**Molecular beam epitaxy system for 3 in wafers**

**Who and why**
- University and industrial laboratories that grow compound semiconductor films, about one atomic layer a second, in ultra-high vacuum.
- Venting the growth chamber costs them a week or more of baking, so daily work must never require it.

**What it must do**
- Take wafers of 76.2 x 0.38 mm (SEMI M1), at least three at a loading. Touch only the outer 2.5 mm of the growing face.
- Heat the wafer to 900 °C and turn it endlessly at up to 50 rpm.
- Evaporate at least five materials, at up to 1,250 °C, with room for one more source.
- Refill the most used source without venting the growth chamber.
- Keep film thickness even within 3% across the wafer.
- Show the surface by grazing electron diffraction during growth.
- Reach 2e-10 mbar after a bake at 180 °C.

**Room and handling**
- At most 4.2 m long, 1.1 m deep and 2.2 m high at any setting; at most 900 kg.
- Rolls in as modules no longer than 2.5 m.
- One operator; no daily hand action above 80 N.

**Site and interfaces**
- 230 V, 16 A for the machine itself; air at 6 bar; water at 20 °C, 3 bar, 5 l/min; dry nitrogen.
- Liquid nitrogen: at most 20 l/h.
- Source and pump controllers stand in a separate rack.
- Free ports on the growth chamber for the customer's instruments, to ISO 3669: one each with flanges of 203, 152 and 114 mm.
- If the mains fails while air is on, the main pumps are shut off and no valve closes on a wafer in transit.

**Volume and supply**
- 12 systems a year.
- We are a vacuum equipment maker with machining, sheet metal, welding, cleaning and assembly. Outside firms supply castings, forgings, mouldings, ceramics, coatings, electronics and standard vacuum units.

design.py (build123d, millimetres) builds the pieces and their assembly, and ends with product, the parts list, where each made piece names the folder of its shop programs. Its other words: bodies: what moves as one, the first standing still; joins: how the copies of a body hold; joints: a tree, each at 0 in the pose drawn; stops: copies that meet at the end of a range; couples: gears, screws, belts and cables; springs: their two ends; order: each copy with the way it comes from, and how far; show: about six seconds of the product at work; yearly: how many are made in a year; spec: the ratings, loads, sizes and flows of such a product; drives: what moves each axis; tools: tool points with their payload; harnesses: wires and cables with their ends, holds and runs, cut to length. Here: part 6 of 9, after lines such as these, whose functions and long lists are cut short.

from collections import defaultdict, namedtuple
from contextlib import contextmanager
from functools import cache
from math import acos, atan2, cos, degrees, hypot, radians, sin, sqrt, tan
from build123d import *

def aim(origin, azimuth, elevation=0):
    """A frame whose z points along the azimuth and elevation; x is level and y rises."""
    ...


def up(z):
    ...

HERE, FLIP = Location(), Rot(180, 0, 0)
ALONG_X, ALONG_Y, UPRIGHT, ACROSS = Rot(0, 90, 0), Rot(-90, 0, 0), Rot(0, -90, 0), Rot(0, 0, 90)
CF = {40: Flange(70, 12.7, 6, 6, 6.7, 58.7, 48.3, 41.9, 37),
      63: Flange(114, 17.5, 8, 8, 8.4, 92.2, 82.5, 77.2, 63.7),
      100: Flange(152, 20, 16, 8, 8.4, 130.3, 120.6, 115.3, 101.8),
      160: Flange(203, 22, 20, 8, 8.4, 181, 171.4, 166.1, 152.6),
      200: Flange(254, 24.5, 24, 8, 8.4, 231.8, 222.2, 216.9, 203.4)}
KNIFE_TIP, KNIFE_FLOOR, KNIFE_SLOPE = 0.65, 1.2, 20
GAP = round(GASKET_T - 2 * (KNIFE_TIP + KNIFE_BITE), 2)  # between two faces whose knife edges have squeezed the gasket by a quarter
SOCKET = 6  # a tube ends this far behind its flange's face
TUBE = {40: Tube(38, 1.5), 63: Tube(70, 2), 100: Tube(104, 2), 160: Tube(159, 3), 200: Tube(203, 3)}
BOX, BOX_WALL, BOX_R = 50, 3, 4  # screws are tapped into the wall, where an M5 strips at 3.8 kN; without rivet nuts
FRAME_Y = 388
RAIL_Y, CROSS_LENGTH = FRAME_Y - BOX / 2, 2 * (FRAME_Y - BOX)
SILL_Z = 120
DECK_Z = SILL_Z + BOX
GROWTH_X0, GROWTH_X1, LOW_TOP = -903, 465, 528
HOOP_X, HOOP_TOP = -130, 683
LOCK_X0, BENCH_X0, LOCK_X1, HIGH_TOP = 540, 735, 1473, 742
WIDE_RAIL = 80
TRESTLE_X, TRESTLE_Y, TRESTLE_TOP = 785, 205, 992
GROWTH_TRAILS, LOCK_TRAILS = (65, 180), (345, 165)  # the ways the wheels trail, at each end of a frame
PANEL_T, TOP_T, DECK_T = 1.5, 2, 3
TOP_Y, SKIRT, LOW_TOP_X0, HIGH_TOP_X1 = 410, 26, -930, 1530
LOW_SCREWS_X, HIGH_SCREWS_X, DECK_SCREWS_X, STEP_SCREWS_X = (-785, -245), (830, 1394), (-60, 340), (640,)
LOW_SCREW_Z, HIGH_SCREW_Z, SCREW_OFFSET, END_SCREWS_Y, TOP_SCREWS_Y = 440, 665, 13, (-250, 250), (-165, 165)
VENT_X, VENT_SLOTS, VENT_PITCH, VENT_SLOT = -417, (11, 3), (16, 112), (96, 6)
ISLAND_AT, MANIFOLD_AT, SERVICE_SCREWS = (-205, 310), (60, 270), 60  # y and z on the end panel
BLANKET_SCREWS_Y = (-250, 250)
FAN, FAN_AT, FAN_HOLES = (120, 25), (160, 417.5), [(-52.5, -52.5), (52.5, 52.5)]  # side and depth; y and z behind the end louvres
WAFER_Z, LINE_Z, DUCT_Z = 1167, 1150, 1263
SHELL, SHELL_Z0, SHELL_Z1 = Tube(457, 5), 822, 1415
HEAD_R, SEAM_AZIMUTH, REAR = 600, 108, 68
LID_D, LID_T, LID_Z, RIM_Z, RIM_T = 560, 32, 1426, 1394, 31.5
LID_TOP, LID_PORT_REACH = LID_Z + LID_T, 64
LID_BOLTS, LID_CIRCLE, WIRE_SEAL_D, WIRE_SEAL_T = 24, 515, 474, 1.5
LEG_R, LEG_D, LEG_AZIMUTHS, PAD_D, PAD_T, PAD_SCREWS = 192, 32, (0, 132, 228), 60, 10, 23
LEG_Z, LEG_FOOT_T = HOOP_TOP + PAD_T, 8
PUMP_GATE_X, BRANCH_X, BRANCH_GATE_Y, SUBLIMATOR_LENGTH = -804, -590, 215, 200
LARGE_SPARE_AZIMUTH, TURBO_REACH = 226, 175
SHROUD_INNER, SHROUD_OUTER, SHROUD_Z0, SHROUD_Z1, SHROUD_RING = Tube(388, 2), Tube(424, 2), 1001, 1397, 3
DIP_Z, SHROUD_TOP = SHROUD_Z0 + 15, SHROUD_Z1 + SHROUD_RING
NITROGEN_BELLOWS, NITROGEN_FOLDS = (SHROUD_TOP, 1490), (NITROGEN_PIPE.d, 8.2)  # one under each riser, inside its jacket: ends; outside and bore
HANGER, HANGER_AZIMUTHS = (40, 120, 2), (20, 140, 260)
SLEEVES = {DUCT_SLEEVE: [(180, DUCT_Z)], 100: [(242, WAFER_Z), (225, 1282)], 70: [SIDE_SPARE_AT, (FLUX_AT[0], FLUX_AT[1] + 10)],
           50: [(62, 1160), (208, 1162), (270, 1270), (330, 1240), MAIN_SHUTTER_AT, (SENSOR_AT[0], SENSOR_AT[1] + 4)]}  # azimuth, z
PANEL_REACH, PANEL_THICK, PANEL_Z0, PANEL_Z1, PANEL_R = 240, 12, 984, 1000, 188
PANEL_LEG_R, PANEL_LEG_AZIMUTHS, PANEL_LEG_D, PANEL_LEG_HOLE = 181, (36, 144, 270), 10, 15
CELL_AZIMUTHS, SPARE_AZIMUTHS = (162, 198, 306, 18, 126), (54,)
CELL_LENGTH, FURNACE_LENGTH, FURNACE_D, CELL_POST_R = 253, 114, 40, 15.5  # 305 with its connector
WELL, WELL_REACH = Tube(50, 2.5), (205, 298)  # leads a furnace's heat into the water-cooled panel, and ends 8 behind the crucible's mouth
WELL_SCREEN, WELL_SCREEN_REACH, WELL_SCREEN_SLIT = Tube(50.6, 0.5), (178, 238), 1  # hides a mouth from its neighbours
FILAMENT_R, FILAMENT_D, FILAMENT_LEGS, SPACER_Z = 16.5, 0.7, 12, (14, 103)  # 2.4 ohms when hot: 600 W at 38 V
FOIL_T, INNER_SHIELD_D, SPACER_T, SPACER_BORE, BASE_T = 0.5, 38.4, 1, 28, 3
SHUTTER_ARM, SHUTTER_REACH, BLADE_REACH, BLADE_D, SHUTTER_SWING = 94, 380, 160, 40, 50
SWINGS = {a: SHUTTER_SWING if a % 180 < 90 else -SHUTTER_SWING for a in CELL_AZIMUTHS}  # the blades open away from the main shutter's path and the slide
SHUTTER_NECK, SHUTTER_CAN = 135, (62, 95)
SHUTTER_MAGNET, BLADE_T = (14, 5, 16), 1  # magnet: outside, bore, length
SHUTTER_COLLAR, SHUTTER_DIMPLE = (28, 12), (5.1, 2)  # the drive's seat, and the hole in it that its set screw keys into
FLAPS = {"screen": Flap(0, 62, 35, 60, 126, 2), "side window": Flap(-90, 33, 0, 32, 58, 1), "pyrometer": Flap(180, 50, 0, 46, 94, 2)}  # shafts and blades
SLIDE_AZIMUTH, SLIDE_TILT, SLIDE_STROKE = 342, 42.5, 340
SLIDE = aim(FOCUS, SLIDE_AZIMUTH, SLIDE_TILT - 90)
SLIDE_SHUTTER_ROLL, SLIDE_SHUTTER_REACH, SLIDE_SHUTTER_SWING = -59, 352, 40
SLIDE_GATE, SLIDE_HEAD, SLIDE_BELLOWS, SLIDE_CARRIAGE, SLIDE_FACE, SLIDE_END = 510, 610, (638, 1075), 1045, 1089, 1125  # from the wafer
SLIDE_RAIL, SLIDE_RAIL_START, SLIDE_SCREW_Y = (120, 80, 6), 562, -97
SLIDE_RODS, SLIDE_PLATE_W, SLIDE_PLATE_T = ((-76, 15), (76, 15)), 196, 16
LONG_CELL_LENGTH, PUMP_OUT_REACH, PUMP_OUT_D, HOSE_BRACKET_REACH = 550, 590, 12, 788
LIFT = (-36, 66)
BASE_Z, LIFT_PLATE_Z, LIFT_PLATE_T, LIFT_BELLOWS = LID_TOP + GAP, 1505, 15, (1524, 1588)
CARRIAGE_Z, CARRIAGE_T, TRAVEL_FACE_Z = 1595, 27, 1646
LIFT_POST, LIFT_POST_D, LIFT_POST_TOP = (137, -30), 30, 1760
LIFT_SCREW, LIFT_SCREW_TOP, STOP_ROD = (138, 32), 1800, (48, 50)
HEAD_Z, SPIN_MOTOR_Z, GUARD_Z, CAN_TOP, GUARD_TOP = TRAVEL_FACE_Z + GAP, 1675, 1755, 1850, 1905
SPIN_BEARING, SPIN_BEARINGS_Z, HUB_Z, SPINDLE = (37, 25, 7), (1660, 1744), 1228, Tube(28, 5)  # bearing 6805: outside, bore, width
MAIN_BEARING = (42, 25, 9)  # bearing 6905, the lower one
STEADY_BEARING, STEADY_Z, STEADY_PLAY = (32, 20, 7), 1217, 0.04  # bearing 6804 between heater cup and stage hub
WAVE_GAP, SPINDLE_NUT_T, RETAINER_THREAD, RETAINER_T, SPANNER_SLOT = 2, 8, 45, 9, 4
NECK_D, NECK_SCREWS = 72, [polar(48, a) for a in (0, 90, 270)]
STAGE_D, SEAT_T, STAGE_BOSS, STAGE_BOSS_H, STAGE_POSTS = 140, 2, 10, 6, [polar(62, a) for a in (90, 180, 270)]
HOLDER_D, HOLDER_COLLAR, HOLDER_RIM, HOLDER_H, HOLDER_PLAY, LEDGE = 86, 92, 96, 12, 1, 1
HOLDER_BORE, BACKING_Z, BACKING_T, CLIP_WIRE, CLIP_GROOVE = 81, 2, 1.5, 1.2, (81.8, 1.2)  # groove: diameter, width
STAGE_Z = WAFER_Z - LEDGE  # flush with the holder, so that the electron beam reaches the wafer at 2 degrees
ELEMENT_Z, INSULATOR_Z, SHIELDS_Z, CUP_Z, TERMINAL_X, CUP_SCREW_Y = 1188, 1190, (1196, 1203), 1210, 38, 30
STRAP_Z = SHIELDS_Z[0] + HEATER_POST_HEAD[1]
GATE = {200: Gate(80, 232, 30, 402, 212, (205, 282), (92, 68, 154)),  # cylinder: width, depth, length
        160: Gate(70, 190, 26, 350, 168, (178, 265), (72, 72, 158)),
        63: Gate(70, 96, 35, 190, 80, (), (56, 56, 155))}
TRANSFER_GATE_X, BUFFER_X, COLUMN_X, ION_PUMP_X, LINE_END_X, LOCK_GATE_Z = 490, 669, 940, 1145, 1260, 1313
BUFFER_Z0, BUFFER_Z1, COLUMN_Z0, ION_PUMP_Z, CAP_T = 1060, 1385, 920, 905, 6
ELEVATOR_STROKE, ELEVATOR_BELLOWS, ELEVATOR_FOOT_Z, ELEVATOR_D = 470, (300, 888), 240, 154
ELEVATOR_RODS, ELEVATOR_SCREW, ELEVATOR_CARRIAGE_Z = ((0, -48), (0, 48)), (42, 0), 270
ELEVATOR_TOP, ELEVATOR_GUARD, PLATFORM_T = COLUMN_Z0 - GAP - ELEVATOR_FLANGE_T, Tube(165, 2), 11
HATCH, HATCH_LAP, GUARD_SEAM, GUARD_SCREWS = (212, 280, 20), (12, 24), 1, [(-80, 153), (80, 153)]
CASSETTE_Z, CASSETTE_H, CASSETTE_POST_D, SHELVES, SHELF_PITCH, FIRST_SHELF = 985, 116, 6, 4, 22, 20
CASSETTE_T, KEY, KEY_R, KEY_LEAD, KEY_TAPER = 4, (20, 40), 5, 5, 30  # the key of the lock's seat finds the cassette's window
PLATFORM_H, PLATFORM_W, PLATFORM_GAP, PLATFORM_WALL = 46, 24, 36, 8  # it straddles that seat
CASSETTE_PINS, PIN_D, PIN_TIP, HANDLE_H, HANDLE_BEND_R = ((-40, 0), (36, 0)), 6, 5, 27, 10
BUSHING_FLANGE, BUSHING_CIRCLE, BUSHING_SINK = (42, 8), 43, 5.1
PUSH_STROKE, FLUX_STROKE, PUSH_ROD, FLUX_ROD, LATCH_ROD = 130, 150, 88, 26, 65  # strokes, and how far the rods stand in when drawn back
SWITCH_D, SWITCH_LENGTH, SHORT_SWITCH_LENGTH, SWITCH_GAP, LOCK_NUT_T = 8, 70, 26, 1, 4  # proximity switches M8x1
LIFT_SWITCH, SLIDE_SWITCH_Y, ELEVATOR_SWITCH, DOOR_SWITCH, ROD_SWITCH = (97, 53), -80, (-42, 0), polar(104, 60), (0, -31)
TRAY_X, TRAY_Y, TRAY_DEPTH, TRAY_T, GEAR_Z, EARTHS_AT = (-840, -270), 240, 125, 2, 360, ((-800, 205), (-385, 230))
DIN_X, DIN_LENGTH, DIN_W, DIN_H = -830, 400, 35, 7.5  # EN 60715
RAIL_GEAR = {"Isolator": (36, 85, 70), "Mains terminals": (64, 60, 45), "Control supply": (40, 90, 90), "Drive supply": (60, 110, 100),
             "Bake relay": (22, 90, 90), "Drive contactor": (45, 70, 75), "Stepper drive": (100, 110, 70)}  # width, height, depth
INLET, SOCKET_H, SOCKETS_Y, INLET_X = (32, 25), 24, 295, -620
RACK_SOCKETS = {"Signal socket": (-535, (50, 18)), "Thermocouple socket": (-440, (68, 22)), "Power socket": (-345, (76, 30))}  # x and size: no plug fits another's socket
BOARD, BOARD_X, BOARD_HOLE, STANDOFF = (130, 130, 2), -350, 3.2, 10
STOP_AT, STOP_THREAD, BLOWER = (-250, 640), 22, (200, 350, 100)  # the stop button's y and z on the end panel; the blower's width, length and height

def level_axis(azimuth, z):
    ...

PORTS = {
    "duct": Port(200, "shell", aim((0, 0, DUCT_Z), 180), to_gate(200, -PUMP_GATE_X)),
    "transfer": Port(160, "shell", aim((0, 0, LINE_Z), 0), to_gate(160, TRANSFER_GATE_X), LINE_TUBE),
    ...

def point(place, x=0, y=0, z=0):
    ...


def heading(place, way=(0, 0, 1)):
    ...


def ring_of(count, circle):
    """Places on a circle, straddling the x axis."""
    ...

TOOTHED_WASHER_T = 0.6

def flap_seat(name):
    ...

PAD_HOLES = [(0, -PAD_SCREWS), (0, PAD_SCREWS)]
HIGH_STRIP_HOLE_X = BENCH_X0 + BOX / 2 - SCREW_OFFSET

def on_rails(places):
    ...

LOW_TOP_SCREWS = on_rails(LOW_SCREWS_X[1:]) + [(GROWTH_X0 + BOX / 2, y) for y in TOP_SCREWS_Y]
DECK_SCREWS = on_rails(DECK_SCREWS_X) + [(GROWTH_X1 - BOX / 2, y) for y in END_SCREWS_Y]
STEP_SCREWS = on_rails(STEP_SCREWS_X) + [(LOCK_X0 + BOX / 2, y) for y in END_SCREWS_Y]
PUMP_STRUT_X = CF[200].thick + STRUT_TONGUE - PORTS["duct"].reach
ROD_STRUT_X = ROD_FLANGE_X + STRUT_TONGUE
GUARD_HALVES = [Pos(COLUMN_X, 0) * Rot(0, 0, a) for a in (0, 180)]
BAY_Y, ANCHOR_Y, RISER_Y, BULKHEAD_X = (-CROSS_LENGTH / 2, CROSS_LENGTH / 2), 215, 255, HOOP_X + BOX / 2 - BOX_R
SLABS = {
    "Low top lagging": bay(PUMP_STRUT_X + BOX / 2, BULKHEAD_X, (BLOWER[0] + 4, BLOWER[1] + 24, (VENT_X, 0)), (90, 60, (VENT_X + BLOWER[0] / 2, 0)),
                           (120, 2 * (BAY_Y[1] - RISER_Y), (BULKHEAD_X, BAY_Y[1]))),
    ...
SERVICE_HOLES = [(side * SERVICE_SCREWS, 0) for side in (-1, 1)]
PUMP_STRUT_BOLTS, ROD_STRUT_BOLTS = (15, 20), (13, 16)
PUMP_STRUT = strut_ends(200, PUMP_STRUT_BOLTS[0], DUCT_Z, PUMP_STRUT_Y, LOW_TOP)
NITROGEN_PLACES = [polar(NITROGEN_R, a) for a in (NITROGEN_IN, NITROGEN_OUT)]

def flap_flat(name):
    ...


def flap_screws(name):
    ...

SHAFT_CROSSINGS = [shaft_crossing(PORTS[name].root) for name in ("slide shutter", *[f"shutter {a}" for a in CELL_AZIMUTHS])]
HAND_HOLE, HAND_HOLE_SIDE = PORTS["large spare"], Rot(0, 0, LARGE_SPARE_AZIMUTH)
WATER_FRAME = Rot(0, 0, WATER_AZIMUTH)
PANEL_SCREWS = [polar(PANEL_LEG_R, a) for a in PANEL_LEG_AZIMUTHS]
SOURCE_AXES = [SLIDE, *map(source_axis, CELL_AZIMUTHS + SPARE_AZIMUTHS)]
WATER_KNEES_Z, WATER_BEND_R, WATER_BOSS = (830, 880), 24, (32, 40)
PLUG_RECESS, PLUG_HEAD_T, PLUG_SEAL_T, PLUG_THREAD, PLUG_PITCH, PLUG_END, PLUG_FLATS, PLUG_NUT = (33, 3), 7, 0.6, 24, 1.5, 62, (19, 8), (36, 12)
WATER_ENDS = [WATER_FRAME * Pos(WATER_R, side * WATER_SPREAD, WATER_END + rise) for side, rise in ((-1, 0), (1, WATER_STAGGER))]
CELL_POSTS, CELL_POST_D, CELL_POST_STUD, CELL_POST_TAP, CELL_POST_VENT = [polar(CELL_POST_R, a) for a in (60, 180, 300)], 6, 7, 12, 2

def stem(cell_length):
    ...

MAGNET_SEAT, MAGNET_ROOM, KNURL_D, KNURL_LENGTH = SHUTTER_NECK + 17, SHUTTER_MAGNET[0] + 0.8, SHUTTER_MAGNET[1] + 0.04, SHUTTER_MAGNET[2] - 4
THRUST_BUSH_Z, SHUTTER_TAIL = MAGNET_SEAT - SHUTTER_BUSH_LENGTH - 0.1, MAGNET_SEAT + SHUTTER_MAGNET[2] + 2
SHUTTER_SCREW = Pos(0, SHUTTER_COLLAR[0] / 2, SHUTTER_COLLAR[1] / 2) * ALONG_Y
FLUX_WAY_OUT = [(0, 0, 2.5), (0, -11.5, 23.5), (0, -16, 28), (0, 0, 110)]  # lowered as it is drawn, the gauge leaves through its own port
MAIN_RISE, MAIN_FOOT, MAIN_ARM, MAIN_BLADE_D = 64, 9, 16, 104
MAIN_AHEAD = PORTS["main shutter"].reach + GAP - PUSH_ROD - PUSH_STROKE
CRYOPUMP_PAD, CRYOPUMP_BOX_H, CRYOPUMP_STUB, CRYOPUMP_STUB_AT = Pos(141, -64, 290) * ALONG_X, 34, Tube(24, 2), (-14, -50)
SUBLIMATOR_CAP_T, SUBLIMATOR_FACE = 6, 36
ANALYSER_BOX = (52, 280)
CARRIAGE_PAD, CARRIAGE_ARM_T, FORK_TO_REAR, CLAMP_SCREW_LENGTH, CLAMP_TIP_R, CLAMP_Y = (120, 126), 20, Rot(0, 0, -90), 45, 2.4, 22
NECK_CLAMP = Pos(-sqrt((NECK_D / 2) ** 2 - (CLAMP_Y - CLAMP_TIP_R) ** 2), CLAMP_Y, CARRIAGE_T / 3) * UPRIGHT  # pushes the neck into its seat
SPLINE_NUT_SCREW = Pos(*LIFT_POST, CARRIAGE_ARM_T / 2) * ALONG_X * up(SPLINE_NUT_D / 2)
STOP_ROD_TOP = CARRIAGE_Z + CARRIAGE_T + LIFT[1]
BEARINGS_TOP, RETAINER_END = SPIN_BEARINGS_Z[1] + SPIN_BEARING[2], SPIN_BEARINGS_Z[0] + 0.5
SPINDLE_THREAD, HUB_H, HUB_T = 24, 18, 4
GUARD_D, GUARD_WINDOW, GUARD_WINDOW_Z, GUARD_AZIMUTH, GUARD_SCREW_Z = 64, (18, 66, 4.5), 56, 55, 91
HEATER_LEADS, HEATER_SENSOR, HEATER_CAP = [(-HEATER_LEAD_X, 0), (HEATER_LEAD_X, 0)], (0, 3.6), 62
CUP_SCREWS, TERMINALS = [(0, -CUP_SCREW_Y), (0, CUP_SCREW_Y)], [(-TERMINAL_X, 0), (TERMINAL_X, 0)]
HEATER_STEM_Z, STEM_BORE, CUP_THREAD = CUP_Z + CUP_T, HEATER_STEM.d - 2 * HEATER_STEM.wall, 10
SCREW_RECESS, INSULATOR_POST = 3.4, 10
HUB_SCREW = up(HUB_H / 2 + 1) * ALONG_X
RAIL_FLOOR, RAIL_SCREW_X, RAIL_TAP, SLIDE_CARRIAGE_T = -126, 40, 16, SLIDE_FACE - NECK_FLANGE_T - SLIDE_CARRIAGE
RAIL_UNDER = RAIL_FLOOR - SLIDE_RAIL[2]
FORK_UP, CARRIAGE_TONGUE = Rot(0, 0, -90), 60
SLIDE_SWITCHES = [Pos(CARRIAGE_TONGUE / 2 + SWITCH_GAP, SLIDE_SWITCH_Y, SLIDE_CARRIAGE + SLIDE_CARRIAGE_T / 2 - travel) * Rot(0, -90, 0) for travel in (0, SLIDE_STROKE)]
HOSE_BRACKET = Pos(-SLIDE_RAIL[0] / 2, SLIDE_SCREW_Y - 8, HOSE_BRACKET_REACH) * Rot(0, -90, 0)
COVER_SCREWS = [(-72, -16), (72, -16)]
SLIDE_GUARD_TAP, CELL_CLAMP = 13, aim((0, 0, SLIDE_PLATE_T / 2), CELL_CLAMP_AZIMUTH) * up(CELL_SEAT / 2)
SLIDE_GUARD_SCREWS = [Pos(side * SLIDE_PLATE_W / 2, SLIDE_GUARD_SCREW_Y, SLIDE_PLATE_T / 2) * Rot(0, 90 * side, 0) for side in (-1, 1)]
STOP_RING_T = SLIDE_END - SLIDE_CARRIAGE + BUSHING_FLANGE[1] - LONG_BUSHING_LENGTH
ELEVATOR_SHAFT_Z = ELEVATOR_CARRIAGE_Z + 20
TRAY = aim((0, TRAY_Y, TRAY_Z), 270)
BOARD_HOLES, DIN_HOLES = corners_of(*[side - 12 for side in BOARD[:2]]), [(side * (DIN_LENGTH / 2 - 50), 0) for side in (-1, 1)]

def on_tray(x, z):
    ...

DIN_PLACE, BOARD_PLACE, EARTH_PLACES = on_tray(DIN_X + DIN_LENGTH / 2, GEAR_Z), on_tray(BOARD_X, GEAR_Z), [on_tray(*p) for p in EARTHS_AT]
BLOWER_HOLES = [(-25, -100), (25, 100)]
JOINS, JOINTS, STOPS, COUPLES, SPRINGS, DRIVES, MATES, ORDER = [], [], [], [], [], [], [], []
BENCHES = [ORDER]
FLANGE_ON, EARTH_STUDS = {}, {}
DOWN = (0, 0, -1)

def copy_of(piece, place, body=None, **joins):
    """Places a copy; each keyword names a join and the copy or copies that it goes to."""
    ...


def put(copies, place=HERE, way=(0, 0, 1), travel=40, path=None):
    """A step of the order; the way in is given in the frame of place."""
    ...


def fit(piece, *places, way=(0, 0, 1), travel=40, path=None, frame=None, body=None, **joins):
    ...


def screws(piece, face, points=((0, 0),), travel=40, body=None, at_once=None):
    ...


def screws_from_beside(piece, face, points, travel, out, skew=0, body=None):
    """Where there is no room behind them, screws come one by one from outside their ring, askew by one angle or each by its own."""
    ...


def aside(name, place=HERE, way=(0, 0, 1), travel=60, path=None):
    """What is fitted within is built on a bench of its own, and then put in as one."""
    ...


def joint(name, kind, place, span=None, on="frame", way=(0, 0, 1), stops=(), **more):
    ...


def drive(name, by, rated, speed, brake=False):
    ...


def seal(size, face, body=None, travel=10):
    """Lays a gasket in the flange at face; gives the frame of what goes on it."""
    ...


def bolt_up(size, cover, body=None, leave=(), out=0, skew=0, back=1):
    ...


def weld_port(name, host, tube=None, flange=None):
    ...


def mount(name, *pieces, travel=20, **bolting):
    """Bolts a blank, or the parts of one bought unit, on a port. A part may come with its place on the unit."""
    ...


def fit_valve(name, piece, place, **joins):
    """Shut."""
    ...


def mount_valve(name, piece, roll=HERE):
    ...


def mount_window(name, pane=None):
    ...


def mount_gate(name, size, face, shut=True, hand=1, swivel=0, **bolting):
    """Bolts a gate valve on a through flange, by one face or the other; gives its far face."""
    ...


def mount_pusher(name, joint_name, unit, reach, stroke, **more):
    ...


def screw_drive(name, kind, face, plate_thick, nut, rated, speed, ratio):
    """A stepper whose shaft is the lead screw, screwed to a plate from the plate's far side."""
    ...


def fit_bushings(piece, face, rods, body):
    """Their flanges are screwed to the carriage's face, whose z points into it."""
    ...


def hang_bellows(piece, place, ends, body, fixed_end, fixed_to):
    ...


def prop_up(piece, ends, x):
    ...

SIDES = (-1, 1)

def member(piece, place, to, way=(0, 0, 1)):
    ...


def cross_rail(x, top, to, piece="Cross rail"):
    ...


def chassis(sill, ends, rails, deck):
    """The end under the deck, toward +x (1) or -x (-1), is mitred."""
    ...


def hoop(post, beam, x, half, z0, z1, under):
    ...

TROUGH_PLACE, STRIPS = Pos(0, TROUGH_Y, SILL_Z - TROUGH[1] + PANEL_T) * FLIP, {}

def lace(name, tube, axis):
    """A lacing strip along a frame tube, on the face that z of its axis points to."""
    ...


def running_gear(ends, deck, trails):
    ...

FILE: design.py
def clad(strip, strip_x, end_panel, end_x, screw_z):
    out = 1 if end_x > strip_x else -1
    fit(end_panel, aim((end_x + out * PANEL_T, 0, SILL_Z), 90 - 90 * out))
    for side in SIDES:
        fit(strip, aim((strip_x, side * (FRAME_Y + PANEL_T / 2) + PANEL_T / 2, SILL_Z), 270), way=(0, side, 0), frame=HERE)
        side_screws(side, (strip_x, end_x - out * (BOX / 2 - SCREW_OFFSET)), screw_z)


def side_screws(side, columns, z):
    fit("Panel screw", *[aim((x, side * (FRAME_Y + PANEL_T), z), 90 * side) for x in columns])


def close_sides(panel, ends, top, screws_x):
    for side in SIDES:
        fit(panel, aim((sum(ends) / 2, side * FRAME_Y, SILL_Z), 90 * side), path=[(0, 4 - SKIRT, 0), (0, 0, 80)])
        side_screws(side, screws_x, top - BOX / 2 - SCREW_OFFSET)


def lag(sheet, underside, *slabs):
    for name in slabs:
        fit(name, underside, way=DOWN, travel=130)
        fit("Lagging anchor", *[underside * Pos(*p) * FLIP for p in SLABS[name].anchors], weld=sheet)


def earth_point(name, face, host, sunk=0):
    """A stud on a spot that is left bare: pressed through sheet so thick, or welded on."""
    stud = fit("Earth stud", face * up(-sunk), way=DOWN, press=host) if sunk else fit("Earth stud", face, weld=host)
    EARTH_STUDS[name] = stud, sunk
    fit("Toothed washer", face)
    screws("Nut M5", face * up(TOOTHED_WASHER_T))


def build_control_gear(tray):
    fit("Mains inlet", Pos(INLET_X, SOCKETS_Y, DECK_Z), way=DOWN, snap=tray)
    for piece, (x, _) in RACK_SOCKETS.items():
        fit(piece, Pos(x, SOCKETS_Y, DECK_Z), way=DOWN, snap=tray)
    rail, x = fit("DIN rail", DIN_PLACE, travel=170), DIN_X + 4
    screws("Rail rivet", DIN_PLACE * up(1), DIN_HOLES)
    for piece, (width, *_) in RAIL_GEAR.items():
        fit(piece, on_tray(x + width / 2, GEAR_Z) * up(DIN_H), travel=170, snap=rail)
        x += width + 4
    for name, place in zip(("earth", "tray earth"), EARTH_PLACES):
        earth_point(name, place, tray, TRAY_T)
    supports = fit("Standoff", *[BOARD_PLACE * Pos(*p) for p in BOARD_HOLES])
    fit("Interlock board", BOARD_PLACE * up(STANDOFF), travel=170, snap=supports)


def build_growth_frame():
    corner = GROWTH_X0 + BOX / 2
    with aside("growth frame"):
        sills, crosses = chassis("Growth sill", (GROWTH_X0, GROWTH_X1), (corner, HOOP_X, LEG_R), 1)
        corners = [member("Low post", Pos(corner, side * RAIL_Y, DECK_Z) * UPRIGHT, sill) for side, sill in zip(SIDES, sills)]
        posts, beam = hoop("Hoop post", "Hoop beam", HOOP_X, FRAME_Y, DECK_Z, HOOP_TOP, sills)
        rails = [member("Low rail", Pos(GROWTH_X0, side * RAIL_Y, LOW_TOP - BOX / 2), list(to)) for side, *to in zip(SIDES, corners, posts)]
        cross_rail(corner, LOW_TOP, rails, "Top rail")
        cross_rail(PUMP_STRUT_X, LOW_TOP, rails, "Strut rail")
        tray = member("Gear tray", TRAY, [sills[1], rails[1]], (0, 1, 0))
        post = member("Chamber post", Pos(LEG_R, 0, DECK_Z) * UPRIGHT, crosses[2])
        for azimuth in LEG_AZIMUTHS:
            member("Leg pad", Rot(0, 0, azimuth) * Pos(LEG_R, 0, HOOP_TOP), beam if azimuth else post)
        member("Growth trough", TROUGH_PLACE, crosses, DOWN)
        lace("hoop", posts[1], aim((HOOP_X, RAIL_Y, DECK_Z + 90), 270))
        bulkhead = member("Bulkhead", aim((BULKHEAD_X, 0, (DECK_Z + LOW_TOP) / 2), 0), [*posts, crosses[1]], (1, 0, 0))
        lace("beam", beam, aim((HOOP_X, 230, HOOP_TOP - BOX / 2), 0) * ACROSS)
        lace("post", post, aim((LEG_R, 0, DECK_Z + 130), 90))
        running_gear((GROWTH_X0, GROWTH_X1), 1, GROWTH_TRAILS)
    lag(bulkhead, aim((BULKHEAD_X, 0, 0), 0), "Bulkhead lagging")
    with aside("deck", travel=580):
        lag(fit("Deck", up(DECK_Z)), up(DECK_Z), "Deck lagging", "Deck end lagging")
    screws("Panel screw", up(DECK_Z + DECK_T), DECK_SCREWS)
    build_control_gear(tray)
    clad("Low strip", HOOP_X, "Service panel", GROWTH_X0, LOW_SCREW_Z)
    for piece, (y, z) in (("Valve island", ISLAND_AT), ("Water manifold", MANIFOLD_AT)):
        fit(piece, aim((GROWTH_X0 - 2 * PANEL_T, y, z), 180))
        fit("Panel screw", *[aim((GROWTH_X0 - PANEL_T, y, z), 0) * Pos(*p) for p in SERVICE_HOLES], path=[(0, 0, 2 * BOX), (0, LOW_TOP - z, 0)])
    fan = aim((GROWTH_X0 - PANEL_T, *FAN_AT), 0)
    fit("Cabinet fan", fan, travel=60)
    fit("Panel screw", *[fan * Pos(*p, -PANEL_T) * FLIP for p in FAN_HOLES])
    with aside("low top", path=[(0, 0, 35), (-100, 0, 0), (0, 0, 100)]):
        cradle = Pos(VENT_X, 0, LOW_TOP - BLOWER[2]) * FLIP
        top = fit("Low top", up(LOW_TOP))
        fit("Blower cradle", cradle, weld=top)
        fit("Bake blower", cradle, way=(1, 0, 0), travel=220)
        screws("Panel screw", cradle * up(PANEL_T), BLOWER_HOLES)
        lag(top, up(LOW_TOP), "Low top lagging")
        lag(top, Pos(round((GROWTH_X0 + PUMP_STRUT_X + BOX / 2) / 2), 0, LOW_TOP), "End lagging")
    screws("Panel screw", up(LOW_TOP + TOP_T), LOW_TOP_SCREWS)


FLAP_UNITS = {"screen": ("Rotary shaft", "Screen shutter"), "side window": ("Window shaft", "Window shutter"), "pyrometer": ("Pyrometer shaft", "Pyrometer shutter")}


def weld_flap_port(name, host):
    (shaft, blade), face = FLAP_UNITS[name], PORTS[name].face
    seat = face * flap_seat(name)
    with aside(f"{name} port", face, travel=90):
        unit = [copy_of("Rotary feedthrough", seat, weld=weld_port(name, host)), copy_of(shaft, seat, blade.lower())]
        put(unit, seat, travel=110)
    joint(blade.lower(), "hinge", seat, (-90, 0), stops=[unit[::-1]] * 2, holds_by=unit)


def hang_flap(name):
    blade, flat = FLAP_UNITS[name][-1], PORTS[name].face * flap_seat(name) * flap_flat(name)
    fit(blade, flat, travel=70, body=blade.lower())
    screws("Screw M3x6", flat * up(BLADE_T), flap_screws(name), 70, blade.lower())


def build_chamber():
    with aside("growth chamber"):
        shell = fit("Shell", up(SHELL_Z0))
        fit("Chamber flange", up(RIM_Z), weld=shell)
        head = fit("Dished head", up(SHELL_Z0), way=DOWN, weld=shell)
        for azimuth in LEG_AZIMUTHS:
            leg = fit("Leg", Rot(0, 0, azimuth) * Pos(LEG_R, 0, LEG_Z), way=DOWN, weld=head)
            fit("Gusset", Rot(0, 0, azimuth) * Pos(0, 3, LEG_Z) * Rot(90, 0, 0), path=[(-2, -3, 0), (0, 0, 50)], weld=[head, leg])
        earth_point("chamber earth", aim((LEG_R - 45, 3, LEG_Z + 50), 90), "Gusset-1")
        for azimuth in PANEL_LEG_AZIMUTHS:
            fit("Panel leg", Rot(0, 0, azimuth) * Pos(PANEL_LEG_R, 0, PANEL_Z0), travel=620, weld=head)
        weld_flap_port("pyrometer", head)
        weld_port("water", head)
        duct = weld_port("duct", shell, flange="CF200 through flange")
        weld_port("branch", duct, flange="CF200 branch flange")
        for name in ("duct gauge", "duct valve"):
            weld_port(name, duct, "Duct side port")
        weld_port("transfer spare", weld_port("transfer", shell, flange="CF160 gate flange"))
        for name in ("main shutter", "flux", "chamber gauge", "sensor"):
            weld_port(name, shell, "Radial port")
        for azimuth in CELL_AZIMUTHS:
            weld_port(f"shutter {azimuth}", shell, "Shutter port")
        for name in ("screen", "side window"):
            weld_flap_port(name, shell)
        for name in ("slide shutter", "side spare", "upper spare", "top window", "gun", "roughing", "large spare", "analyser", "long window"):
            weld_port(name, shell)
        for azimuth in CELL_AZIMUTHS + SPARE_AZIMUTHS:
            weld_port(f"source {azimuth}", shell, "Source port")
        weld_port("slide", shell, flange="CF63 through flange")
    for azimuth in LEG_AZIMUTHS:
        screws("Screw M6x16", Rot(0, 0, azimuth) * Pos(LEG_R, 0, LEG_Z + 8), PAD_HOLES, 20, at_once=1)

def build_source_panel():
    with aside("source panel", travel=860):
        panel = fit("Source panel", up(PANEL_Z0))
        wells = [fit("Cell well", axis * up(WELL_REACH[0]), travel=110, braze=panel) for axis in SOURCE_AXES]
        loop = fit("Water pipe", WATER_FRAME, way=DOWN, braze=panel)
        fit("Water plug", PORTS["water"].face * up(GAP), travel=150, weld=loop)
        for axis, well in zip(SOURCE_AXES, wells):
            fit("Well screen", axis * up(WELL_SCREEN_REACH[0]), way=DOWN, clamp=well)
    cover = seal(40, PORTS["water"].face, travel=150)
    fit("Plug seal", cover * up(PLUG_RECESS[1] - PLUG_SEAL_T), travel=140)
    fit("Water flange", cover, travel=140)
    bolt_up(40, cover)
    fit("Plug nut", cover * up(WATER_BOSS[1]), travel=110)
    screws("Screw M5x22", up(PANEL_Z1), PANEL_SCREWS, 460)
    for end in WATER_ENDS[::-1]:
        fit("Water union", end, way=DOWN, press=loop)  # pushed on until its collet grips all round


def mount_shutter(name, shaft, swing):
    port = PORTS[name]
    cover = seal(40, port.face)
    with aside(f"{name} unit", cover, travel=240):
        housing = fit("Shutter housing", cover)
        with aside(f"{name} rotor", cover, DOWN, 190):
            spindle = fit(shaft, cover, body=name)
            fit("Shutter thrust bush", cover * up(THRUST_BUSH_Z), press=housing)
            magnet = fit("Shutter magnet", cover * up(MAGNET_SEAT), body=name, press=spindle)
        fit("Shutter bush", cover * up(KNIFE_FLOOR), way=DOWN, travel=250, press=housing)
    bolt_up(40, cover, out=22, skew=60)
    seat = cover * up(SHUTTER_NECK)
    case, rotor = copy_of("Shutter drive", seat), copy_of("Shutter drive rotor", seat, name, magnet=magnet)
    put([case, rotor], seat, travel=50)
    screws("Set screw", seat * SHUTTER_SCREW * up(8 - SHUTTER_DIMPLE[1]), travel=25)
    joint(name, "hinge", cover, sorted((0, swing)))
    drive(name, (case, rotor), 0.2, 400)  # what the coupling passes on


def mount_cell(name, face, length, post, feedthrough, body=None):
    cover = seal(63, face, body)
    base = cover * up(-stem(length)) * FLIP
    with aside(name, cover, travel=length + 10):
        flange = fit("Cell flange", cover, body=body)
        posts = fit(post, *[cover * Pos(*p, KNIFE_FLOOR) * FLIP for p in CELL_POSTS], body=body)
        foot = fit("Furnace base", base, body=body, weld=posts)
        fit("Crucible seat", base * up(BASE_T), body=body, weld=foot)
        shield = fit("Outer heat shield", base, travel=60, body=body, weld=foot)
        leads = fit(feedthrough, cover, travel=stem(length) + 70, body=body, weld=flange)
        for piece, z in (("Filament spacer", SPACER_Z[0]), ("Inner heat shield", SPACER_Z[0] + SPACER_T), ("Filament spacer", SPACER_Z[1])):
            fit(piece, base * up(z), travel=FURNACE_LENGTH, body=body)
        BENCHES[-1].append({"put": [copy_of("Filament", base, body, weld=leads)], "in_place": "threaded"})
        lip = fit("Furnace lip", base * up(FURNACE_LENGTH), body=body, weld=shield)
        crucible = fit("Crucible", base * up(FURNACE_LENGTH), travel=100, body=body, rests=lip)
        fit("Source charge", base * up(FURNACE_LENGTH), travel=100, body=body, rests=crucible)
    bolt_up(63, cover, body)


def build_sources():
    for azimuth in CELL_AZIMUTHS:
        mount_cell(f"cell {azimuth}", PORTS[f"source {azimuth}"].face, CELL_LENGTH, "Cell post", "Cell feedthrough")
    for azimuth in SPARE_AZIMUTHS:
        mount(f"source {azimuth}", "CF63 blank")
    for azimuth in CELL_AZIMUTHS:
        mount_shutter(f"shutter {azimuth}", "Shutter shaft", SWINGS[azimuth])
    mount_pusher("main shutter", "main shutter", "Pusher", PUSH_ROD, PUSH_STROKE)
    mount_pusher("flux", "flux gauge", "Flux pusher", FLUX_ROD, FLUX_STROKE, moving="Flux gauge", path=FLUX_WAY_OUT)


HAND_LANE, WIDE_LANES = (0, 10, 20), {"main shutter": (0, 20, 100), "shutter 306": (20, -20, 0)}  # in the port's frame; these two go through it broadside


def hand_in(piece, place, off, middle, body):
    """Through the large spare port, with the lid shut: its middle comes along a lane of the port, crosses under the stage, and goes on from so far off."""
    lane = WIDE_LANES.get(body, HAND_LANE)
    stations = [Vector(*p) for p in (point(place, *middle), point(place * Pos(*off), *middle), point(HAND_HOLE.root, *lane), point(HAND_HOLE.face, *lane[:2], 90))]
    fit(piece, place, path=[tuple(b - a) for a, b in zip(stations, stations[1:])], frame=HERE, body=body)


def hang_blades():
    tip = PORTS["main shutter"].face * up(GAP - PUSH_ROD)
    hand_in("Main shutter", tip, (0, 0, -30), (0, MAIN_RISE - 20, -MAIN_AHEAD), "main shutter")
    hand_in("Nut M4", tip * up(-BLADE_T) * FLIP, (0, 0, 30), (0, 0, 0), "main shutter")
    for name in ("slide shutter", *[f"shutter {a}" for a in sorted(CELL_AZIMUTHS, key=lambda a: cos(radians(a - LARGE_SPARE_AZIMUTH)))]):  # the farthest first
        tip = PORTS[name].root * up(BLADE_REACH - BLADE_T)
        hand_in("Shutter blade", tip, (0, 0, -12), (0, -SHUTTER_ARM / 2, 0), name)
        hand_in("Nut M4", tip * FLIP, (0, 0, 12), (0, 0, 0), name)


def build_slide():
    name = "source slide"
    mount_shutter("slide shutter", "Short shutter shaft", -SLIDE_SHUTTER_SWING)
    cover = seal(63, mount_gate("source gate", 63, PORTS["slide"].face, out=20, skew={0: 37, 1: -25, 7: -85}))
    head, foot = SLIDE * up(SLIDE_HEAD), SLIDE * up(SLIDE_END + SLIDE_PLATE_T)
    with aside("slide", SLIDE, travel=20):
        flange = fit("CF63 through flange", cover * FLIP)
        tube = fit("Adaptor tube", cover * up(SOCKET), weld=flange)
        ring = fit("Adaptor ring", head * up(SLIDE_PLATE_T) * FORK_UP, weld=tube)
        fit_valve("slide pump-out", "Pump-out valve", SLIDE * Pos(0, TUBE[63].d / 2 - 2.5, PUMP_OUT_REACH) * ALONG_Y, weld=tube)
        hang_bellows("Slide bellows", SLIDE, SLIDE_BELLOWS, name, 0, ring)
        fit("Slide flange", SLIDE * up(SLIDE_FACE) * FORK_UP, body=name)
        fit("Slide head plate", head, way=(0, -1, 0), travel=110)
        screws_from_beside("Screw M6x25", head * FORK_UP * FLIP, NECK_SCREWS, 27, 140)
        carriage = fit("Slide carriage", SLIDE * up(SLIDE_CARRIAGE), way=(0, -1, 0), travel=150, body=name)
        screws("Screw M6x35", SLIDE * up(SLIDE_CARRIAGE) * FORK_UP * FLIP, NECK_SCREWS, body=name)
        bushings = fit_bushings("Long ball bushing", SLIDE * up(SLIDE_CARRIAGE), SLIDE_RODS, name)
        nut = fit("Slide nut", SLIDE * Pos(0, SLIDE_SCREW_Y, SLIDE_CARRIAGE), way=DOWN, body=name)
        rods = fit("Slide rod", *[head * Pos(*p, SLIDE_PLATE_T) for p in SLIDE_RODS], travel=500)
        near = copy_of("Shaft collar", SLIDE * Pos(*SLIDE_RODS[1], SLIDE_CARRIAGE - BUSHING_FLANGE[1] - SLIDE_STROKE - 12), clamp=rods[1])
        BENCHES[-1].insert(-1, {"put": [near], "from": heading(SLIDE, (1, 0, 0)), "travel": 60})  # held while the rod goes through it
        far = fit("Stop ring", *[SLIDE * Pos(*p, SLIDE_END - STOP_RING_T) for p in SLIDE_RODS])
        mount_cell("slide cell", SLIDE * up(SLIDE_FACE), LONG_CELL_LENGTH, "Long cell post", "Long cell feedthrough", name)
        fit("Slide foot plate", SLIDE * up(SLIDE_END))
        screws("Set screw", SLIDE * up(SLIDE_END) * CELL_CLAMP * up(8.5))
        screws("Screw M8x30", foot, SLIDE_RODS)
        screw_drive(name, "Slide", foot * Pos(0, SLIDE_SCREW_Y) * ACROSS * FLIP, SLIDE_PLATE_T, nut, 1400, 5, -180)
    bolt_up(63, cover, out=40, skew={0: -80})
    fit("Slide rail", SLIDE * Pos(0, RAIL_UNDER, SLIDE_RAIL_START), path=[(0, 0, 60), (0, -90, 0)])
    screws("Screw M6x16", SLIDE * Pos(0, RAIL_UNDER) * Rot(90, 0, 0), [(side * RAIL_SCREW_X, z + SLIDE_PLATE_T / 2) for side in SIDES for z in (SLIDE_HEAD, SLIDE_END)], 20)
    fit("Slide switch", *[SLIDE * face for face in SLIDE_SWITCHES], way=DOWN)
    bracket = SLIDE * HOSE_BRACKET * Rot(0, 0, 90 - SLIDE_TILT)
    fit("Hose bracket", bracket)
    screws("Screw M6x16", bracket * up(8))
    coupling = bracket * Pos(34, -17, 24) * ALONG_Y
    fit("Hose coupling", coupling, travel=12)
    fit("Terminal cover", foot)
    screws("Screw M6x16", foot * up(6), COVER_SCREWS)
    fit("Slide guard", SLIDE * up(SLIDE_END), way=(0, 1, 0), travel=120)
    for screw in SLIDE_GUARD_SCREWS:
        screws("Panel screw", SLIDE * up(SLIDE_END) * screw * up(PANEL_T))
    joint(name, "slide", SLIDE * up(SLIDE_CARRIAGE), (0, SLIDE_STROKE), way=DOWN, stops=[(bushings[1], far[1]), (bushings[1], near)], after={"source gate": GATE[63].stroke})


def build_lid():
    fit("Wire seal", up(LID_Z - WIRE_SEAL_T))
    with aside("lid", travel=460):
        lid = fit("Lid", up(LID_Z))
        jackets = fit("Nitrogen jacket", *[Pos(*p, LID_Z) for p in NITROGEN_PLACES], weld=lid)
        fit("Tie lug", aim((0, 0, LID_TOP), REAR) * up(LID_D / 2 - 5), weld=lid)
        for name in ("lid valve", "lid thermocouple"):
            weld_port(name, lid, "Lid port")
        with aside("shroud", way=DOWN, travel=260):
            floor = fit("Shroud floor", up(SHROUD_Z0 - SHROUD_RING))
            walls = [fit(f"Shroud {side} wall", up(SHROUD_Z0), travel=420, weld=floor) for side in ("inner", "outer")]
            for d, places in SLEEVES.items():
                for azimuth, z in places:
                    fit(f"Sleeve {round(d, -1)}", level_axis(azimuth, z), travel=50, weld=walls)
            fit("Slot sleeve", level_axis(0, LINE_Z), weld=walls)
            for crossing in SHAFT_CROSSINGS:
                fit("Shaft sleeve", crossing, travel=70, weld=walls)
            fit("Shroud arch", HAND_HOLE.root, way=DOWN, travel=80, weld=[*walls, floor])
            roof = fit("Shroud roof", up(SHROUD_Z1), weld=walls)
            dip = fit("Nitrogen dip pipe", Pos(*NITROGEN_PLACES[0], DIP_Z), travel=420, weld=roof)
            for place, foot, jacket in zip(NITROGEN_PLACES, (dip, roof), jackets):
                bellows = fit("Nitrogen bellows", Pos(*place, SHROUD_TOP), weld=foot)
                fit("Nitrogen riser", Pos(*place, NITROGEN_BELLOWS[1]), weld=[bellows, jacket])
        for azimuth in HANGER_AZIMUTHS:
            fit("Shroud hanger", level_axis(azimuth, LID_Z) * up(SHROUD_OUTER.d / 2), path=[(0, -5, 0), (0, 0, 80)], weld=[lid, walls[1]])
    screws("Bolt M12x55", up(LID_TOP), ring_of(LID_BOLTS, LID_CIRCLE), 60)


def load_holder(name, place, shelf, body):
    with aside(name, path=[(0, 0, 3), (130, 0, 0)]):
        holder = fit("Wafer holder", place, body=body, rests=shelf)
        fit("Wafer", place * up(LEDGE), body=body, rests=holder)
        fit("Backing plate", place * up(BACKING_Z), body=body)
        clip = copy_of("Holder clip", place * up(BACKING_Z + BACKING_T + CLIP_WIRE / 2), body, snap=holder)
        BENCHES[-1].append({"put": [clip], "in_place": "opened"})  # pinched by its ears, it opens into the groove
    return holder


def build_manipulator():
    base, plate_top = seal(160, up(LID_TOP)), LIFT_PLATE_Z + LIFT_PLATE_T
    with aside("manipulator", travel=520):
        foot = fit("Manipulator base", base)
        plate = fit("Lift plate", up(LIFT_PLATE_Z), weld=foot)
        hang_bellows("Lift bellows", HERE, LIFT_BELLOWS, "lift", 0, foot)
        fit("Bellows flange", up(TRAVEL_FACE_Z) * FORK_TO_REAR, body="lift")
        with aside("lift carriage", path=[(0, 0, 0.01), (0, -130, 0)]):
            carriage = fit("Lift carriage", up(CARRIAGE_Z), body="lift")
            nut = fit("Lift nut", Pos(*LIFT_SCREW, CARRIAGE_Z), way=DOWN, body="lift")
        screws("Screw M6x35", up(CARRIAGE_Z) * FORK_TO_REAR * FLIP, NECK_SCREWS, 35, "lift", at_once=1)
        screws("Clamp screw", up(CARRIAGE_Z) * NECK_CLAMP, body="lift")
        put([copy_of("Lift post", Pos(*LIFT_POST, plate_top)), copy_of("Spline nut", Pos(*LIFT_POST, CARRIAGE_Z - 24), "lift")], travel=150)
        screws("Set screw", up(CARRIAGE_Z) * SPLINE_NUT_SCREW * up(8), body="lift")
        sleeve = fit("Stop sleeve", Pos(*STOP_ROD, plate_top), way=(0, 1, 0), rests=plate)
        fit("Stop rod", Pos(*STOP_ROD, plate_top), travel=150)
        stop_bolt = fit("Flange bolt", Pos(*STOP_ROD, STOP_ROD_TOP))
        screw_drive("lift", "Lift", Pos(*LIFT_SCREW, LIFT_PLATE_Z), LIFT_PLATE_T, nut, 750, 5, -180)
        cover = seal(63, up(TRAVEL_FACE_Z), "lift")
        with aside("rotary head", travel=480):
            head = fit("Manipulator head", cover, body="lift")
            with aside("heater stem", travel=680):
                leads = fit("Heater feedthrough", up(CAN_TOP), body="lift", weld=head)
                fit("Heater stem", up(HEATER_STEM_Z), way=DOWN, travel=680, body="lift", weld=leads)
            fit("Wave spring", up(BEARINGS_TOP), way=DOWN, travel=580, body="lift")
            with aside("spindle", way=DOWN, travel=580):
                spindle = fit("Spindle", up(HUB_Z), body="spin")
                low, high = map(up, SPIN_BEARINGS_Z)
                put([copy_of("Main bearing inner", low, "spin", press=spindle), copy_of("Main bearing outer", low, "lift")], travel=110)
                magnet = fit("Spin magnet", low * up(MAIN_BEARING[2]), travel=110, body="spin", press=spindle)
                put([copy_of("Spin bearing inner", high, "spin", press=spindle), copy_of("Spin bearing outer", high, "lift")], travel=110)
                fit("Spindle nut", up(BEARINGS_TOP), body="spin")
            fit("Bearing retainer", up(SPIN_BEARINGS_Z[0] - RETAINER_T), way=DOWN, travel=480, body="lift")
        bolt_up(63, cover, "lift")
        motor, rotor = copy_of("Spin motor", up(SPIN_MOTOR_Z), "lift"), copy_of("Spin motor rotor", up(SPIN_MOTOR_Z), "spin", magnet=magnet)
        put([motor, rotor], travel=250)
        screws("Set screw", Pos(0, 33, SPIN_MOTOR_Z + 7) * ALONG_Y, body="lift")
        fit("Feedthrough guard", up(GUARD_Z), travel=170, body="lift")
        screws("Thumb screw", Pos(20, 0, GUARD_Z + GUARD_SCREW_Z) * ALONG_X, body="lift")
        fit("Stage hub", up(HUB_Z), way=DOWN, travel=70, body="spin")
        screws("Set screw", up(HUB_Z) * HUB_SCREW * up(SPINDLE_THREAD / 2 + 8), body="spin")
        with aside("heater cup", way=DOWN):
            cup = fit("Heater cup", up(CUP_Z), body="lift")
            put([copy_of("Steady bearing inner", up(STEADY_Z), "lift", rests=cup), copy_of("Steady bearing outer", up(STEADY_Z), "spin")])
        for z, azimuth in zip((CUP_Z, SHIELDS_Z[1]), (180, 0)):
            fit("Heater shield", up(z - FOIL_T) * Rot(0, 0, azimuth), way=DOWN, body="lift")
        with aside("heater plate", way=DOWN):
            fit("Heater insulator", up(INSULATOR_Z), body="lift")
            for side in (HERE, Rot(0, 0, 180)):
                post = fit("Heater post", side * Pos(TERMINAL_X, 0, SHIELDS_Z[0]), body="lift")
                fit("Heater strap", side * up(STRAP_Z), body="lift", weld=post)
        screws("Screw M3x20", up(INSULATOR_Z + SCREW_RECESS) * FLIP, CUP_SCREWS, body="lift")
        screws("Strap screw", up(STRAP_Z) * FLIP, HEATER_LEADS, body="lift")
        fit("Heater element", up(ELEMENT_Z), way=DOWN, body="lift")
        screws("Screw M3x8", up(ELEMENT_Z) * FLIP, TERMINALS, body="lift")
        with aside("stage", way=DOWN, travel=70):
            stage = fit("Stage ring", up(STAGE_Z), body="spin")
            fit("Stage post", *[Pos(*p, STAGE_Z + STAGE_BOSS_H) for p in STAGE_POSTS], body="spin")
        screws("Nut M4", up(HUB_Z + HUB_T), STAGE_POSTS, body="spin")
        holder = load_holder("growing wafer", up(STAGE_Z), stage, "spin")
    bolt_up(160, base, out=20, back=45)
    fit("Lift switch", Pos(*LIFT_SWITCH, CARRIAGE_Z + LIFT[0] - SWITCH_GAP), path=[(0, 0, 34), (0, 120, 0)])
    joint("lift", "slide", Pos(*LIFT_POST, CARRIAGE_Z), LIFT, stops=[(carriage, sleeve), (carriage, stop_bolt)])
    joint("spin", "hinge", up(SPIN_BEARINGS_Z[0]), on="lift")
    drive("spin", (motor, rotor), 0.8, 360)
    MATES.append([holder, "wafer pocket 76.2", [0, 0, WAFER_Z], [0, 0, 1]])


def build_instruments():
    for name in ("side spare", "upper spare", "large spare", "transfer spare"):
        mount(name, f"CF{PORTS[name].size} blank")
    for name in FLAPS:
        hang_flap(name)
    for name in ("side window", "top window", "long window", "pyrometer"):
        mount_window(name)
    flange = mount_window("screen", "Phosphor screen")
    fit("Screen bezel", PORTS["screen"].face * up(GAP + CF[160].thick), press=flange)
    mount("gun", "Electron gun", out=60)
    for name in ("duct gauge", "chamber gauge"):
        mount(name, "Ion gauge", travel=70)
    mount_valve("duct valve", "Vent valve")
    mount("lid valve", "Relief valve")
    mount("lid thermocouple", "Thermocouple feedthrough", travel=60)
    mount_valve("roughing", "Roughing valve")
    mount("sensor", "Sensor window", ("Sensor head", up(78)), out=30)
    mount("analyser", "Analyser probe", "Analyser box", ("Analyser back", up(ANALYSER_BOX[1])), travel=190, out=30, skew={2: -85, 3: 85})


def build_pumps():
    for_struts = [CF[200].bolts - 1 - k for k in PUMP_STRUT_BOLTS]
    cover = seal(200, mount_gate("pump gate", 200, PORTS["duct"].face, shut=False, leave=for_struts, out=30, skew=38))
    prop_up("Pump strut", PUMP_STRUT, PUMP_STRUT_X)
    put([copy_of("Cryopump", cover), copy_of("Cryopump terminal box", cover * CRYOPUMP_PAD)], cover)
    bolt_up(200, cover)
    cover = seal(200, mount_gate("branch gate", 200, PORTS["branch"].face, shut=False, hand=-1, out=30, skew={0: 80, 1: 60, 22: -60, 23: -80}, back=6))
    end = cover * up(SUBLIMATOR_LENGTH)
    with aside("sublimator", cover):
        flange = fit("CF200 through flange", cover * FLIP)
        tube = fit("Sublimator tube", cover * up(SOCKET), weld=flange)
        stub = fit("Sublimator port", end, weld=fit("Sublimator cap", end, weld=tube))
        fit("CF40 flange", end * up(SUBLIMATOR_FACE), weld=stub)
        cartridge = seal(40, end * up(SUBLIMATOR_FACE))
        fit("Sublimator", cartridge, travel=170)
        bolt_up(40, cartridge)
    bolt_up(200, cover)


def build_lock_frame():
    near, far = BENCH_X0 + BOX / 2, LOCK_X1 - BOX / 2
    sills, crosses = chassis("Lock sill", (LOCK_X0, LOCK_X1), (near, far), -1)
    rails = []
    for side, sill in zip(SIDES, sills):
        posts = [member("High post", Pos(x, side * RAIL_Y, DECK_Z) * Rot(0, 0, a) * UPRIGHT, sill) for x, a in ((near, 0), (far, 180))]
        rails.append(member("High rail", Pos(BENCH_X0, side * RAIL_Y, HIGH_TOP - BOX / 2), posts))
    wide = cross_rail(BENCH_X0 + WIDE_RAIL / 2, HIGH_TOP, rails, "Wide rail")
    cross_rail(ROD_STRUT_X, HIGH_TOP, rails, "Strut rail")
    cross_rail(far, HIGH_TOP, rails)
    hoop("Trestle post", "Trestle beam", TRESTLE_X, TRESTLE_Y, HIGH_TOP, TRESTLE_TOP, [wide, wide])
    member("Lock trough", TROUGH_PLACE, crosses, DOWN)
    lace("bench", posts[0], aim((near, RAIL_Y, DECK_Z + 160), 270))
    earth_point("frame earth", aim((near, RAIL_Y - BOX / 2, DECK_Z + 70), 270), posts[0])
    running_gear((LOCK_X0, LOCK_X1), -1, LOCK_TRAILS)
    fit("Step", up(DECK_Z))
    screws("Panel screw", up(DECK_Z + DECK_T), STEP_SCREWS)
    hanger = aim((BENCH_X0 + WIDE_RAIL, 0, HIGH_TOP - BOX / 2), 0)
    fit("Bake blanket", hanger, path=[(0, 0, 40), (60, 0, 0), (0, -60, 0)])
    screws("Panel screw", hanger * up(3), [(y, 0) for y in BLANKET_SCREWS_Y])
    clad("High strip", HIGH_STRIP_HOLE_X, "End panel", LOCK_X1, HIGH_SCREW_Z)
    stop = aim((LOCK_X1 + PANEL_T, *STOP_AT), 0)
    fit("Stop button", stop * up(PANEL_T))
    fit("Stop contacts", stop * FLIP, path=[(-60, 0, 0), (0, -220, 0)], frame=HERE)
    with aside("high top", travel=260):
        top = fit("High top", up(HIGH_TOP))
        fit("Nut M5", *[half * Pos(*p, HIGH_TOP) * FLIP for half in GUARD_HALVES for p in GUARD_SCREWS], weld=top)
        lag(top, up(HIGH_TOP), "High top lagging")
        lag(top, Pos(round((ROD_STRUT_X + LOCK_X1 - BOX / 2) / 2), 0, HIGH_TOP), "End lagging")
    screws("Panel screw", up(HIGH_TOP + TOP_T), on_rails(HIGH_SCREWS_X))

def build_elevator():
    name, axis = "elevator", Pos(COLUMN_X, 0, 0)
    cover = seal(160, axis * up(COLUMN_Z0) * FLIP)
    with aside("elevator", way=DOWN, travel=100):
        flange = fit("Elevator flange", cover)
        hang_bellows("Elevator bellows", axis, ELEVATOR_BELLOWS, name, 1, flange)
        with aside("elevator shaft", way=DOWN, travel=660):
            shaft = fit("Elevator shaft", axis * up(ELEVATOR_SHAFT_Z), body=name)
            fit("Bellows foot", axis * up(ELEVATOR_SHAFT_Z), way=DOWN, body=name, weld=shaft)
        fit("Elevator bush", cover * up(KNIFE_FLOOR), way=DOWN, travel=90, press=flange)
        with aside("platform"):
            platform = fit("Platform", aim((COLUMN_X, PLATFORM_W / 2, CASSETTE_Z - PLATFORM_H), 270), body=name)
            fit("Locating pin", *[axis * Pos(*p, CASSETTE_Z) for p in CASSETTE_PINS], body=name, press=platform)
        screws("Screw M6x25", axis * up(CASSETTE_Z - PLATFORM_H + PLATFORM_T), travel=70, body=name)
        rods = fit("Elevator rod", *[axis * Pos(*p, ELEVATOR_TOP) * FLIP for p in ELEVATOR_RODS])
        collar = fit("Shaft collar", axis * Pos(*ELEVATOR_RODS[1], ELEVATOR_SHAFT_Z + BUSHING_FLANGE[1] + ELEVATOR_STROKE), way=DOWN, travel=540, clamp=rods[1])
        with aside("elevator carriage", way=DOWN):
            carriage = fit("Elevator carriage", axis * up(ELEVATOR_CARRIAGE_Z), body=name)
            bushings = fit_bushings("Ball bushing 20", axis * up(ELEVATOR_SHAFT_Z) * Rot(0, 180, 0), ELEVATOR_RODS, name)
            nut = fit("Slide nut", axis * Pos(*ELEVATOR_SCREW, ELEVATOR_SHAFT_Z) * FLIP, way=DOWN, body=name)
        screws("Screw M8x30", axis * up(ELEVATOR_CARRIAGE_Z) * FLIP, body=name)
        with aside("elevator drive", way=DOWN, travel=540):
            foot = fit("Elevator foot", axis * up(ELEVATOR_FOOT_Z))
            screw_drive(name, "Slide", axis * Pos(*ELEVATOR_SCREW, ELEVATOR_FOOT_Z), SLIDE_PLATE_T, nut, 1400, 10, -180)
        screws("Screw M8x30", axis * up(ELEVATOR_FOOT_Z) * FLIP, ELEVATOR_RODS)
        fit("Elevator switch", axis * Pos(*ELEVATOR_SWITCH, ELEVATOR_CARRIAGE_Z - SWITCH_GAP), way=DOWN)
    bolt_up(160, cover)
    joint(name, "slide", axis * up(ELEVATOR_CARRIAGE_Z), (0, ELEVATOR_STROKE), stops=[(bushings[1], foot), (bushings[1], collar)], after={"lock gate": GATE[160].stroke})
    with aside("cassette", travel=310):
        base = fit("Cassette end", axis * up(CASSETTE_Z), body=name, rests=platform)
        posts = fit("Cassette post", *[axis * Pos(*p, CASSETTE_Z) for p in STAGE_POSTS], body=name, weld=base)
        seats = [axis * up(CASSETTE_Z + FIRST_SHELF + SHELF_PITCH * k) for k in range(SHELVES)]
        shelves = [fit("Cassette shelf", seat, travel=CASSETTE_H, body=name, weld=posts) for seat in seats]
        top = fit("Cassette end", axis * up(CASSETTE_Z + CASSETTE_H - CASSETTE_T), body=name, weld=posts)
        fit("Cassette handle", axis * up(CASSETTE_Z + CASSETTE_H), body=name, weld=top)
        for k in range(SHELVES - 1):  # the fourth holder is on the stage
            load_holder(f"waiting wafer {k + 1}", seats[k], shelves[k], name)
